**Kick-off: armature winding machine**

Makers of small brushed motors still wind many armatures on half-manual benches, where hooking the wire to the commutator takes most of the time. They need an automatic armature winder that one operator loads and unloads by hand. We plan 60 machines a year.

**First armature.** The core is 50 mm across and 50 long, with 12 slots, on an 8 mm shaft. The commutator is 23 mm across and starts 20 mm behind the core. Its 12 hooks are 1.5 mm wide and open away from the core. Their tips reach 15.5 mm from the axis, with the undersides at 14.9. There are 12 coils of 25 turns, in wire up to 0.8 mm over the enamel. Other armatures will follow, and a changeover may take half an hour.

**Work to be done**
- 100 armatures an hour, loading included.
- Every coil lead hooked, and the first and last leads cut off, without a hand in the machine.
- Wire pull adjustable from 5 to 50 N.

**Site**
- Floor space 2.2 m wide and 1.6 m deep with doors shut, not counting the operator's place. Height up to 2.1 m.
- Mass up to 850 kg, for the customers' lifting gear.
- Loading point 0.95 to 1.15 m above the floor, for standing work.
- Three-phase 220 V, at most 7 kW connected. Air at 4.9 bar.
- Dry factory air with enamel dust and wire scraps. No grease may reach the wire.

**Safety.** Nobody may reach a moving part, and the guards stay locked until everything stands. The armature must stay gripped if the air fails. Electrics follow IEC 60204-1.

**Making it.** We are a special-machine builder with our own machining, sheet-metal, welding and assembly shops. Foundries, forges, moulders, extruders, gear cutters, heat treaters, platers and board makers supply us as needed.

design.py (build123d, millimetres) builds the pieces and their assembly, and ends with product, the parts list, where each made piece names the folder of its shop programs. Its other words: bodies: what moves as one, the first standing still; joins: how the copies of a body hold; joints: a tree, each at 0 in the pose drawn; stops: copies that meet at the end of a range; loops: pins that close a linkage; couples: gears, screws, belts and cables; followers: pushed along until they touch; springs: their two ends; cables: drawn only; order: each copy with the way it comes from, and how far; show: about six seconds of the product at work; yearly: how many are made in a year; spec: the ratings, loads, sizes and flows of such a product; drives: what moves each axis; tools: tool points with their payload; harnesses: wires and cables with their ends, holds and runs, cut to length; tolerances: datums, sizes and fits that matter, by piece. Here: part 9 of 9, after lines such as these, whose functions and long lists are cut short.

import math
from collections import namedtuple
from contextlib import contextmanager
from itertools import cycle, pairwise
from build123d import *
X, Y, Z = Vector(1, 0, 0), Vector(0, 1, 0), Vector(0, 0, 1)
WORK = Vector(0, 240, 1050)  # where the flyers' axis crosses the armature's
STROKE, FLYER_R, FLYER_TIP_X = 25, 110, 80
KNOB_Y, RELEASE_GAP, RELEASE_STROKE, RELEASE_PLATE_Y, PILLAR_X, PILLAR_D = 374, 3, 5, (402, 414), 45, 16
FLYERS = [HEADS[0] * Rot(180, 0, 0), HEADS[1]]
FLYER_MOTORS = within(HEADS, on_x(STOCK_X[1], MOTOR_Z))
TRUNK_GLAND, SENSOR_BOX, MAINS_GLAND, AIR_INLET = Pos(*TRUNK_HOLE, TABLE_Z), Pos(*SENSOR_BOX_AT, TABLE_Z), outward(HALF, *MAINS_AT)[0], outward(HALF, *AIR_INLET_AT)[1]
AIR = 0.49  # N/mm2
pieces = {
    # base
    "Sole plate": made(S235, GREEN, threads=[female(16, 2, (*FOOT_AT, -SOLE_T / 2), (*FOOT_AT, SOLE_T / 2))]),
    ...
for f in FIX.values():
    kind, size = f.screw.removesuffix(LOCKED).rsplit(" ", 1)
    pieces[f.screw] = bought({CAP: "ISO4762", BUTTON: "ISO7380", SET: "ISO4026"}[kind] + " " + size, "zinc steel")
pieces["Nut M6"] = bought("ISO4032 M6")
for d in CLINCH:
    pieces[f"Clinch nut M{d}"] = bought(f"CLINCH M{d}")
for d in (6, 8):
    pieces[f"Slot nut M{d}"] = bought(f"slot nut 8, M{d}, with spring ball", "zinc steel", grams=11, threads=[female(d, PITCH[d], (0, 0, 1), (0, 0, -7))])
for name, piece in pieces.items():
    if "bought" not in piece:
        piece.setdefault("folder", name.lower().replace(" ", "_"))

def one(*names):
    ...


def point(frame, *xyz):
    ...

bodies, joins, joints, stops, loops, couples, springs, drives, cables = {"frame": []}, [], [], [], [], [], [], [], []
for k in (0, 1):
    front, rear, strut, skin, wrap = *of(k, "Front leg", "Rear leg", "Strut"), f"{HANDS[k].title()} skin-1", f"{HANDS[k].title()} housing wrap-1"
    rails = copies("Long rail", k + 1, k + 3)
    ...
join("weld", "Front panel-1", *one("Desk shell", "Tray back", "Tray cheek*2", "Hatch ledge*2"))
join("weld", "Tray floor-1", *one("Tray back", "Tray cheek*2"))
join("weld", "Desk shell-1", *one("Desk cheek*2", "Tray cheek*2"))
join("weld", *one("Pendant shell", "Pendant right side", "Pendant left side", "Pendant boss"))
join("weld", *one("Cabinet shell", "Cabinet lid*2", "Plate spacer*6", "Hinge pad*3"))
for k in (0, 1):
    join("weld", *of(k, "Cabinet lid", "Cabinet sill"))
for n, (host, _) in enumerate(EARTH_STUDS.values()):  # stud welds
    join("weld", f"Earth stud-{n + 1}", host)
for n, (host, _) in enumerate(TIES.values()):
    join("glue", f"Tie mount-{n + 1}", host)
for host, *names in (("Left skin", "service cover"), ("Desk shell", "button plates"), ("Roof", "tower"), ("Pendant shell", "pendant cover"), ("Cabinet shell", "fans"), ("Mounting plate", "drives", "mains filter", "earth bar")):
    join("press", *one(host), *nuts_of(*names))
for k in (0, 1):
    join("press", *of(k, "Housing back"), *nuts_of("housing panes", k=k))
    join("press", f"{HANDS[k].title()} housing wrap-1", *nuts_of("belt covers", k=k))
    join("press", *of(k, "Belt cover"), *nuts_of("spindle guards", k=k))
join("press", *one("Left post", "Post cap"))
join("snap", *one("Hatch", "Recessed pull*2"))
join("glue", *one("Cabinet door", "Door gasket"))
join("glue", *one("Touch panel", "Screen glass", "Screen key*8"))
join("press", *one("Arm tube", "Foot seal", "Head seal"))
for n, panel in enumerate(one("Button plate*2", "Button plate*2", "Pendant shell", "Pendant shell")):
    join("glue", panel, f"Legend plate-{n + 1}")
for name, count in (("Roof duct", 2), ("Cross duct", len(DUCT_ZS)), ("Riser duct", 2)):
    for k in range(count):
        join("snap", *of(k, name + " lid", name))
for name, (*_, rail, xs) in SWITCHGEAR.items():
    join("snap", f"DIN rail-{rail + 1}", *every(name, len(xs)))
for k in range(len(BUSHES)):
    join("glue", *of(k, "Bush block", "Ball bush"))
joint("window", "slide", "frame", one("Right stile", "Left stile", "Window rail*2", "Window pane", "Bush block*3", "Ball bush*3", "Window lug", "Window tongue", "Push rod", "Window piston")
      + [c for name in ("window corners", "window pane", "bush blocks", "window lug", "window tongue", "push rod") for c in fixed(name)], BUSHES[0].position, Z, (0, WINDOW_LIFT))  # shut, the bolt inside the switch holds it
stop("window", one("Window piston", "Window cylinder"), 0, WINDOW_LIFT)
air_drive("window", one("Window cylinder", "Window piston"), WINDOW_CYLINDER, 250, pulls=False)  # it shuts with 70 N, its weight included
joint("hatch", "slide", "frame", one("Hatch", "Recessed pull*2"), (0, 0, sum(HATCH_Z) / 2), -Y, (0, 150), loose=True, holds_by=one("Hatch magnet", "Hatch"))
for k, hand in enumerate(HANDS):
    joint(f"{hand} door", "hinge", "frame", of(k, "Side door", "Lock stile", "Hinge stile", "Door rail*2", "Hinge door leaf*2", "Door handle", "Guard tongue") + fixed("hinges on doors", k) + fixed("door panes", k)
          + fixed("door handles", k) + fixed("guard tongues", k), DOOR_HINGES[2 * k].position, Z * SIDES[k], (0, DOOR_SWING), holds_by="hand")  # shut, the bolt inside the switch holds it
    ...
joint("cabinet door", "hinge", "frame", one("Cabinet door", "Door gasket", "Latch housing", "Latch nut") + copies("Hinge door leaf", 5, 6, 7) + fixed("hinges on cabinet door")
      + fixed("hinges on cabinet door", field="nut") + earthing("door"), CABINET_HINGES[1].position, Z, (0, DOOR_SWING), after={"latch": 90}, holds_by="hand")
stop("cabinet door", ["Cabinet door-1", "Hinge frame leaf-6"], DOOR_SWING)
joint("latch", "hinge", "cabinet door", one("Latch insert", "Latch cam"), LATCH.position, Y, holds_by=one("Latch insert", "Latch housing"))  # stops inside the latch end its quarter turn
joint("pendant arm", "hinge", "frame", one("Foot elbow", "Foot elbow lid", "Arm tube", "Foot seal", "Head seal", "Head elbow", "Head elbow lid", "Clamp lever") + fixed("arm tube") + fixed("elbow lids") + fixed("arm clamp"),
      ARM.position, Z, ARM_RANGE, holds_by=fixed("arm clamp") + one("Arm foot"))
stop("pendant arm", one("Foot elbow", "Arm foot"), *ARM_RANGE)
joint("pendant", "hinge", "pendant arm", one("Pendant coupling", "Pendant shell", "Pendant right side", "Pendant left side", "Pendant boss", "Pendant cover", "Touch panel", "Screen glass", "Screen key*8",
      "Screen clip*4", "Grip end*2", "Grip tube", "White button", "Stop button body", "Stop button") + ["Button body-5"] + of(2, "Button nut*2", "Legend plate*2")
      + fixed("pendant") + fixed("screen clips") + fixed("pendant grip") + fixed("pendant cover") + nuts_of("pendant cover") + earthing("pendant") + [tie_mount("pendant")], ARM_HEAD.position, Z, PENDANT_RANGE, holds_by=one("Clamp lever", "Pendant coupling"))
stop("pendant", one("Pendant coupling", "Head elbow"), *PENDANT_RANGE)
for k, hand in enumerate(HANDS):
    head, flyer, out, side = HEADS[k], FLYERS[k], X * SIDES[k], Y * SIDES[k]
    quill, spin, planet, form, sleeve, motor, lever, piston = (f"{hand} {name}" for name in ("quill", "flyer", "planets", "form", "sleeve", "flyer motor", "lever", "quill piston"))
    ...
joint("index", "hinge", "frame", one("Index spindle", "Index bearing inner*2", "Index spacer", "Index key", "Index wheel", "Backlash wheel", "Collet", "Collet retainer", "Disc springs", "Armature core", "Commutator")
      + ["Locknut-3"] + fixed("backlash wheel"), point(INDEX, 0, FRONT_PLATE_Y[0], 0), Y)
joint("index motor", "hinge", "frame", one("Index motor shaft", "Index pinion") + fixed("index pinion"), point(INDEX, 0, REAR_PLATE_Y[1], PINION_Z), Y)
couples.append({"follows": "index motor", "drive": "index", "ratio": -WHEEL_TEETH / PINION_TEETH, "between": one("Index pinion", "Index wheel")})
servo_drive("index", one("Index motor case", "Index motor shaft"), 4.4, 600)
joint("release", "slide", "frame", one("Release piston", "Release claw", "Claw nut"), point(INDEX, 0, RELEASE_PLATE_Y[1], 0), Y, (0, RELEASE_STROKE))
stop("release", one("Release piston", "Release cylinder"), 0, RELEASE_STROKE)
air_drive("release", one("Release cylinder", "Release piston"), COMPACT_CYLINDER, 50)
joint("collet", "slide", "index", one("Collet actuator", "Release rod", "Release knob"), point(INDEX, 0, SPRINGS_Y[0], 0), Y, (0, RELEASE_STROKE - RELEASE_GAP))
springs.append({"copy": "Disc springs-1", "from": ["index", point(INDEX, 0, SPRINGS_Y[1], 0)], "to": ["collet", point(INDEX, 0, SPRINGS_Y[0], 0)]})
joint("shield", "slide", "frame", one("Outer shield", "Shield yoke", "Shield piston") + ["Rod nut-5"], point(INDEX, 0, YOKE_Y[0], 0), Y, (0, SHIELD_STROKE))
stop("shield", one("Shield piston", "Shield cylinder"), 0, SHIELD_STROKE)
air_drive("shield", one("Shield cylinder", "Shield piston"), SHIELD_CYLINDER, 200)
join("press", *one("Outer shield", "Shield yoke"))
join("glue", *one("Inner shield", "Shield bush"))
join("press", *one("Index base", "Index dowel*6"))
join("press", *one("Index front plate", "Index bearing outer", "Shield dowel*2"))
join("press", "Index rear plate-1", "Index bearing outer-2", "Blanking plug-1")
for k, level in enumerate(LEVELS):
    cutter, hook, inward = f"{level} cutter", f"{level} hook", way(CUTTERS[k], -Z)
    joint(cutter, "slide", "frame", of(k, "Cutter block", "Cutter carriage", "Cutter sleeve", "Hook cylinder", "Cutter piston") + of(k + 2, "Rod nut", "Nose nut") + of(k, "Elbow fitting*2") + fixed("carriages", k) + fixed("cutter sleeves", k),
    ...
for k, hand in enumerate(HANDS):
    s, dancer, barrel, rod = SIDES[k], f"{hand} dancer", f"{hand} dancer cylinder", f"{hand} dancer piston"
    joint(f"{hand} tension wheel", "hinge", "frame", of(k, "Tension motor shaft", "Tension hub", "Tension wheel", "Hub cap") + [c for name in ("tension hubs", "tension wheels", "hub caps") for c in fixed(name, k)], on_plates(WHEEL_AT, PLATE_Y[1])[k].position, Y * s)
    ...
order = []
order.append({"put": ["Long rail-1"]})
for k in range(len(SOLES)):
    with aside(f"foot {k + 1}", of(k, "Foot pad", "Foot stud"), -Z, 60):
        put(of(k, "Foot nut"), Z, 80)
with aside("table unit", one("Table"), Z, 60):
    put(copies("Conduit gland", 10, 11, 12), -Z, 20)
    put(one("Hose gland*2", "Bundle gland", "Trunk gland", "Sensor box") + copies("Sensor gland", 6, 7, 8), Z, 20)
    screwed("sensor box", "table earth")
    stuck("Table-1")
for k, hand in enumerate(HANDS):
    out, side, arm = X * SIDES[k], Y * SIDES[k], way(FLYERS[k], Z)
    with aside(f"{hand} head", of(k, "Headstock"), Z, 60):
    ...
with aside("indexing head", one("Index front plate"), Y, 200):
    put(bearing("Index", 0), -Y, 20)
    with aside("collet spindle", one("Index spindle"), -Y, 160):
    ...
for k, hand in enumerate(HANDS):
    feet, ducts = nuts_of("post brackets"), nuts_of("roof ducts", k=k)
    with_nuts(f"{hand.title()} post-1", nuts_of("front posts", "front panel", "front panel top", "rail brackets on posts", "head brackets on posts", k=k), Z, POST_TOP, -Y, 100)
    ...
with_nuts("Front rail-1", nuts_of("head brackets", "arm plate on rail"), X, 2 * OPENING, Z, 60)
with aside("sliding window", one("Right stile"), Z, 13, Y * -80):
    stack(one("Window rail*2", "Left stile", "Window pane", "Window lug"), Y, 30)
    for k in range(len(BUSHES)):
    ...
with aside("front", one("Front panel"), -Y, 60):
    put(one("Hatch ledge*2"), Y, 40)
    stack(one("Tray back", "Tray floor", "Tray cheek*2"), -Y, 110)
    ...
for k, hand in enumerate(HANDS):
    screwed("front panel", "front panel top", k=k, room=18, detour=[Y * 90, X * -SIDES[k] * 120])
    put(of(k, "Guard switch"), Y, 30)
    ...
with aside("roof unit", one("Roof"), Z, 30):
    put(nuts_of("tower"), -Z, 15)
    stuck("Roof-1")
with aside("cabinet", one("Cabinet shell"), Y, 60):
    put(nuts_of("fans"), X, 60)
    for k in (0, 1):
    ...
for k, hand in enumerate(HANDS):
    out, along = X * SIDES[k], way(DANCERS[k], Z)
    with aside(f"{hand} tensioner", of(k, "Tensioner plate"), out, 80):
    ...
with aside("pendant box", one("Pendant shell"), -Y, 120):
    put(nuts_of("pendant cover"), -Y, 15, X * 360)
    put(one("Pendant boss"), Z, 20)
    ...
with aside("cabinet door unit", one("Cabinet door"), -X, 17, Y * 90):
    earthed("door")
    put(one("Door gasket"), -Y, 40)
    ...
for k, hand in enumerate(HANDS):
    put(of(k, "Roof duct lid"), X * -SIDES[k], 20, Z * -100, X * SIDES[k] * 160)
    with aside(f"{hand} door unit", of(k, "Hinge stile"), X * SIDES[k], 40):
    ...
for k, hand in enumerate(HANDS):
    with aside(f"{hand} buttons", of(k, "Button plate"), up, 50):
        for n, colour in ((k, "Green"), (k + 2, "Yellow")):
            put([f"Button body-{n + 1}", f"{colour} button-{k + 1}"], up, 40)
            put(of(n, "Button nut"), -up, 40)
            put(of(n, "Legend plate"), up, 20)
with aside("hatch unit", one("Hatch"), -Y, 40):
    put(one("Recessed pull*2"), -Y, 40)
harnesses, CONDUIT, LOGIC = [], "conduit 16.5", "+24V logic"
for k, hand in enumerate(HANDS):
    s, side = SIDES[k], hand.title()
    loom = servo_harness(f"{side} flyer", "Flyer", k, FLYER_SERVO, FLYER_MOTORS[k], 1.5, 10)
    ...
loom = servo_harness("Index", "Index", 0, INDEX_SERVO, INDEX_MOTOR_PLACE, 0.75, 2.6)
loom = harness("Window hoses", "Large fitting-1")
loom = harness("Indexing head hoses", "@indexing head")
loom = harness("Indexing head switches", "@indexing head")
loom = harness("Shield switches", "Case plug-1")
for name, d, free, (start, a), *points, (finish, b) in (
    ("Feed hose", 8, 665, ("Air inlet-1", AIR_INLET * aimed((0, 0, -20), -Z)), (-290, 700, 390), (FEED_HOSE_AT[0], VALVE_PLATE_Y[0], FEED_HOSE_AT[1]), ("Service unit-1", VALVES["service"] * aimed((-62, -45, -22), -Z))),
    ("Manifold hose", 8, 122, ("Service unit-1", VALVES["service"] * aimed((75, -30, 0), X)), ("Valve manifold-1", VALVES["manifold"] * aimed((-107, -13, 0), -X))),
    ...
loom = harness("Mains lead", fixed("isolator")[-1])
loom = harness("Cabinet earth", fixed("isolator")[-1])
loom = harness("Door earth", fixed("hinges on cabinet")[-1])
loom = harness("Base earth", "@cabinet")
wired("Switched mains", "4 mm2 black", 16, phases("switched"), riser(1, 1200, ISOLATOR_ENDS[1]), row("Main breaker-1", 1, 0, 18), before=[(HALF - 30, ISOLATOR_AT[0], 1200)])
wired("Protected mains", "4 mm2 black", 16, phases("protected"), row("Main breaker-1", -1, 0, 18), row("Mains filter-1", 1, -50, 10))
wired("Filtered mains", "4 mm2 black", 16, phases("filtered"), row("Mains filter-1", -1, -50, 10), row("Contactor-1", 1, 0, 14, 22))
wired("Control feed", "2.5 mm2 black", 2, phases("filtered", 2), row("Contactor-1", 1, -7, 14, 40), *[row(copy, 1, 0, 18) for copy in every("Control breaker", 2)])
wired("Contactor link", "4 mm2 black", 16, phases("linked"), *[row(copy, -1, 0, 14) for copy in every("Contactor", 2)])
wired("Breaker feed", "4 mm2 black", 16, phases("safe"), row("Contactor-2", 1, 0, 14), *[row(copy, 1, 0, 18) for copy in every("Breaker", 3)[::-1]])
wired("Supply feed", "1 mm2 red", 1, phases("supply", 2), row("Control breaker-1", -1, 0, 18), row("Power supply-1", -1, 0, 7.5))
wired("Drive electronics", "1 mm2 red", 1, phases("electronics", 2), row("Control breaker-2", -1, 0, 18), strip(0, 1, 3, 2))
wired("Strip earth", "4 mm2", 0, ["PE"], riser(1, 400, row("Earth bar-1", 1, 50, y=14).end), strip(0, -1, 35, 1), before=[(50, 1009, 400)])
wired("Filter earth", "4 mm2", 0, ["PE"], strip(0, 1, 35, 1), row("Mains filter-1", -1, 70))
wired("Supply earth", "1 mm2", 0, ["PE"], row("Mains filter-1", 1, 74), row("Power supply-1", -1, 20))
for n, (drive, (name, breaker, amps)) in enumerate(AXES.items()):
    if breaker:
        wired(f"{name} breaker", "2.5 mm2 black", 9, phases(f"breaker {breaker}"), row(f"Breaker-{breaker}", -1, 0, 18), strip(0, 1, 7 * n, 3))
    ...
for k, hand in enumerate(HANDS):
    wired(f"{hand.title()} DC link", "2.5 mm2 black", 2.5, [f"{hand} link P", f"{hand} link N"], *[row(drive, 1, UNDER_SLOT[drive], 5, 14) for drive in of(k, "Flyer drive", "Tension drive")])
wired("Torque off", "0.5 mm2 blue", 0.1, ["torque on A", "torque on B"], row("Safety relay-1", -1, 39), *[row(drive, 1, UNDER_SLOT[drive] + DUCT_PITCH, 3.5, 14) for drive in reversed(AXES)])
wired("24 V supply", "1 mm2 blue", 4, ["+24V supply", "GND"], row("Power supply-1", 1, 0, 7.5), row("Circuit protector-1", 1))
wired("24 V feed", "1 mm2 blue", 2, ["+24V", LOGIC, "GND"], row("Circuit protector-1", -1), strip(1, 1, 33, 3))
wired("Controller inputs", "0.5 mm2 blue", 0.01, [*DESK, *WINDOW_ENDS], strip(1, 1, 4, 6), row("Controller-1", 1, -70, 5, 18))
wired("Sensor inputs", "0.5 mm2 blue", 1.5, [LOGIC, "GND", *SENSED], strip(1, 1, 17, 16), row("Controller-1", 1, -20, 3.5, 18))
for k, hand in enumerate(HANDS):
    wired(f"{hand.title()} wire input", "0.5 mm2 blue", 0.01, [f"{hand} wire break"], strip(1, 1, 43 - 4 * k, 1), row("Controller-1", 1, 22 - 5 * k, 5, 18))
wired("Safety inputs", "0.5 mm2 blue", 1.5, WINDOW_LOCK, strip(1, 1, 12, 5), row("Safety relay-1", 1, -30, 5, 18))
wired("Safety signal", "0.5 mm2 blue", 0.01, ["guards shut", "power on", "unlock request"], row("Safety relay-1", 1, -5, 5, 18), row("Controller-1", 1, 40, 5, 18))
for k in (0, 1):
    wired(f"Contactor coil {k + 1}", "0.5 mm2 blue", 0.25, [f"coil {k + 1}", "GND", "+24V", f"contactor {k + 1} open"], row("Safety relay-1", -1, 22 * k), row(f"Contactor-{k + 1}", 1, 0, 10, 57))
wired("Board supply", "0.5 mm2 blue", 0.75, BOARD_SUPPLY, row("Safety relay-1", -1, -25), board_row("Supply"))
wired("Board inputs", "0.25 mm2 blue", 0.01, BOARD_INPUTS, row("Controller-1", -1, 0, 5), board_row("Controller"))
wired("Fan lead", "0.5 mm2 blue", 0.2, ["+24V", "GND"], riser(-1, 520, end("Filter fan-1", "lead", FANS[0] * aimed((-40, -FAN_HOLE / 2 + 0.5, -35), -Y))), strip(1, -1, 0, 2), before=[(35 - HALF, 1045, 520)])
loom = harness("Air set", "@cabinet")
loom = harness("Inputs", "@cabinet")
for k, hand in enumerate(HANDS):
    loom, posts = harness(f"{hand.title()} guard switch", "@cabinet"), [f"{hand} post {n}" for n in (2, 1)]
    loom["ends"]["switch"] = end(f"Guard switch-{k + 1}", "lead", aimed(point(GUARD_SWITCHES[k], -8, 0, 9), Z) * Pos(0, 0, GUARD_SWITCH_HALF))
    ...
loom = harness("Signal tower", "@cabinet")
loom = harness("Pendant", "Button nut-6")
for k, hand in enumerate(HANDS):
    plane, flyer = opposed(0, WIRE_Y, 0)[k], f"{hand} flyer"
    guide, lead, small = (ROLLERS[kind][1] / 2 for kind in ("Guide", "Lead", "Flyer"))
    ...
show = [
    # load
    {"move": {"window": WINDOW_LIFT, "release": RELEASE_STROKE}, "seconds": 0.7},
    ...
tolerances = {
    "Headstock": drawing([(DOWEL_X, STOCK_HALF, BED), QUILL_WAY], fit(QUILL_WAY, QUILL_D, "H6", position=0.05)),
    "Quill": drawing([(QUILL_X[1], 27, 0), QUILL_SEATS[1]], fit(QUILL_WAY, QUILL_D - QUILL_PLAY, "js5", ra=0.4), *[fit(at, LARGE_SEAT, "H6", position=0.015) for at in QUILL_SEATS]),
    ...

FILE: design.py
product = {
    "name": "Double-flyer armature winding machine", "yearly": 60,
    "pieces": pieces, "bodies": bodies, "joins": joins, "joints": joints, "stops": stops, "loops": loops, "couples": couples, "springs": springs, "drives": drives,
    "followers": [{"joint": "collet", "between": one("Release knob", "Release claw"), "toward": -1}],
    "tools": [{"on": "Collet-1", "at": list(WORK), "payload_kg": 2}],
    "cables": cables, "harnesses": harnesses, "order": order, "show": show, "tolerances": tolerances,
    "spec": {
        "grams": 750_000,
        "size": [1890, 1395, 1880], "volts": 220, "watts": 6000,
        "mates": [["Air inlet-1", "G1/4 port"], ["Motor plate-1", "servo 130 input", list(FLYER_MOTORS[0].position), list(-X)], ["Tensioner plate-1", "servo 80 input"], ["Index rear plate-1", "servo 60 input"],
                  ["Button plate-1", "22 hole"], ["Rear rail-1", "slot I8"]],
        "work": [{"drive": "release", "by": "fluid", "out": "collet", "travel": RELEASE_STROKE - RELEASE_GAP, "newtons": 960, "rated": 1420}],
        "flows": [{"of": "air", "bar": 10 * AIR, "in": point(AIR_INLET, 0, 0, 14), "out": point(AIR_INLET, 0, 0, -18), "bore": 4.5}],
        "loads": [{"on": "Flyer arm-1", "newtons": 85, "way": [-0.7, 0, 0.7], "at": point(FLYERS[0], FLYER_TIP_X, 0, FLYER_R)},
                  {"on": "Winding form-1", "newtons": 60, "way": [0, 0, -1]}, {"on": "Lead roller-1", "newtons": 85, "way": [-0.7, 0, 0.7]},
                  {"on": "Guide roller-3", "newtons": 120, "way": [-0.3, 0, -0.95]}],
    },
}
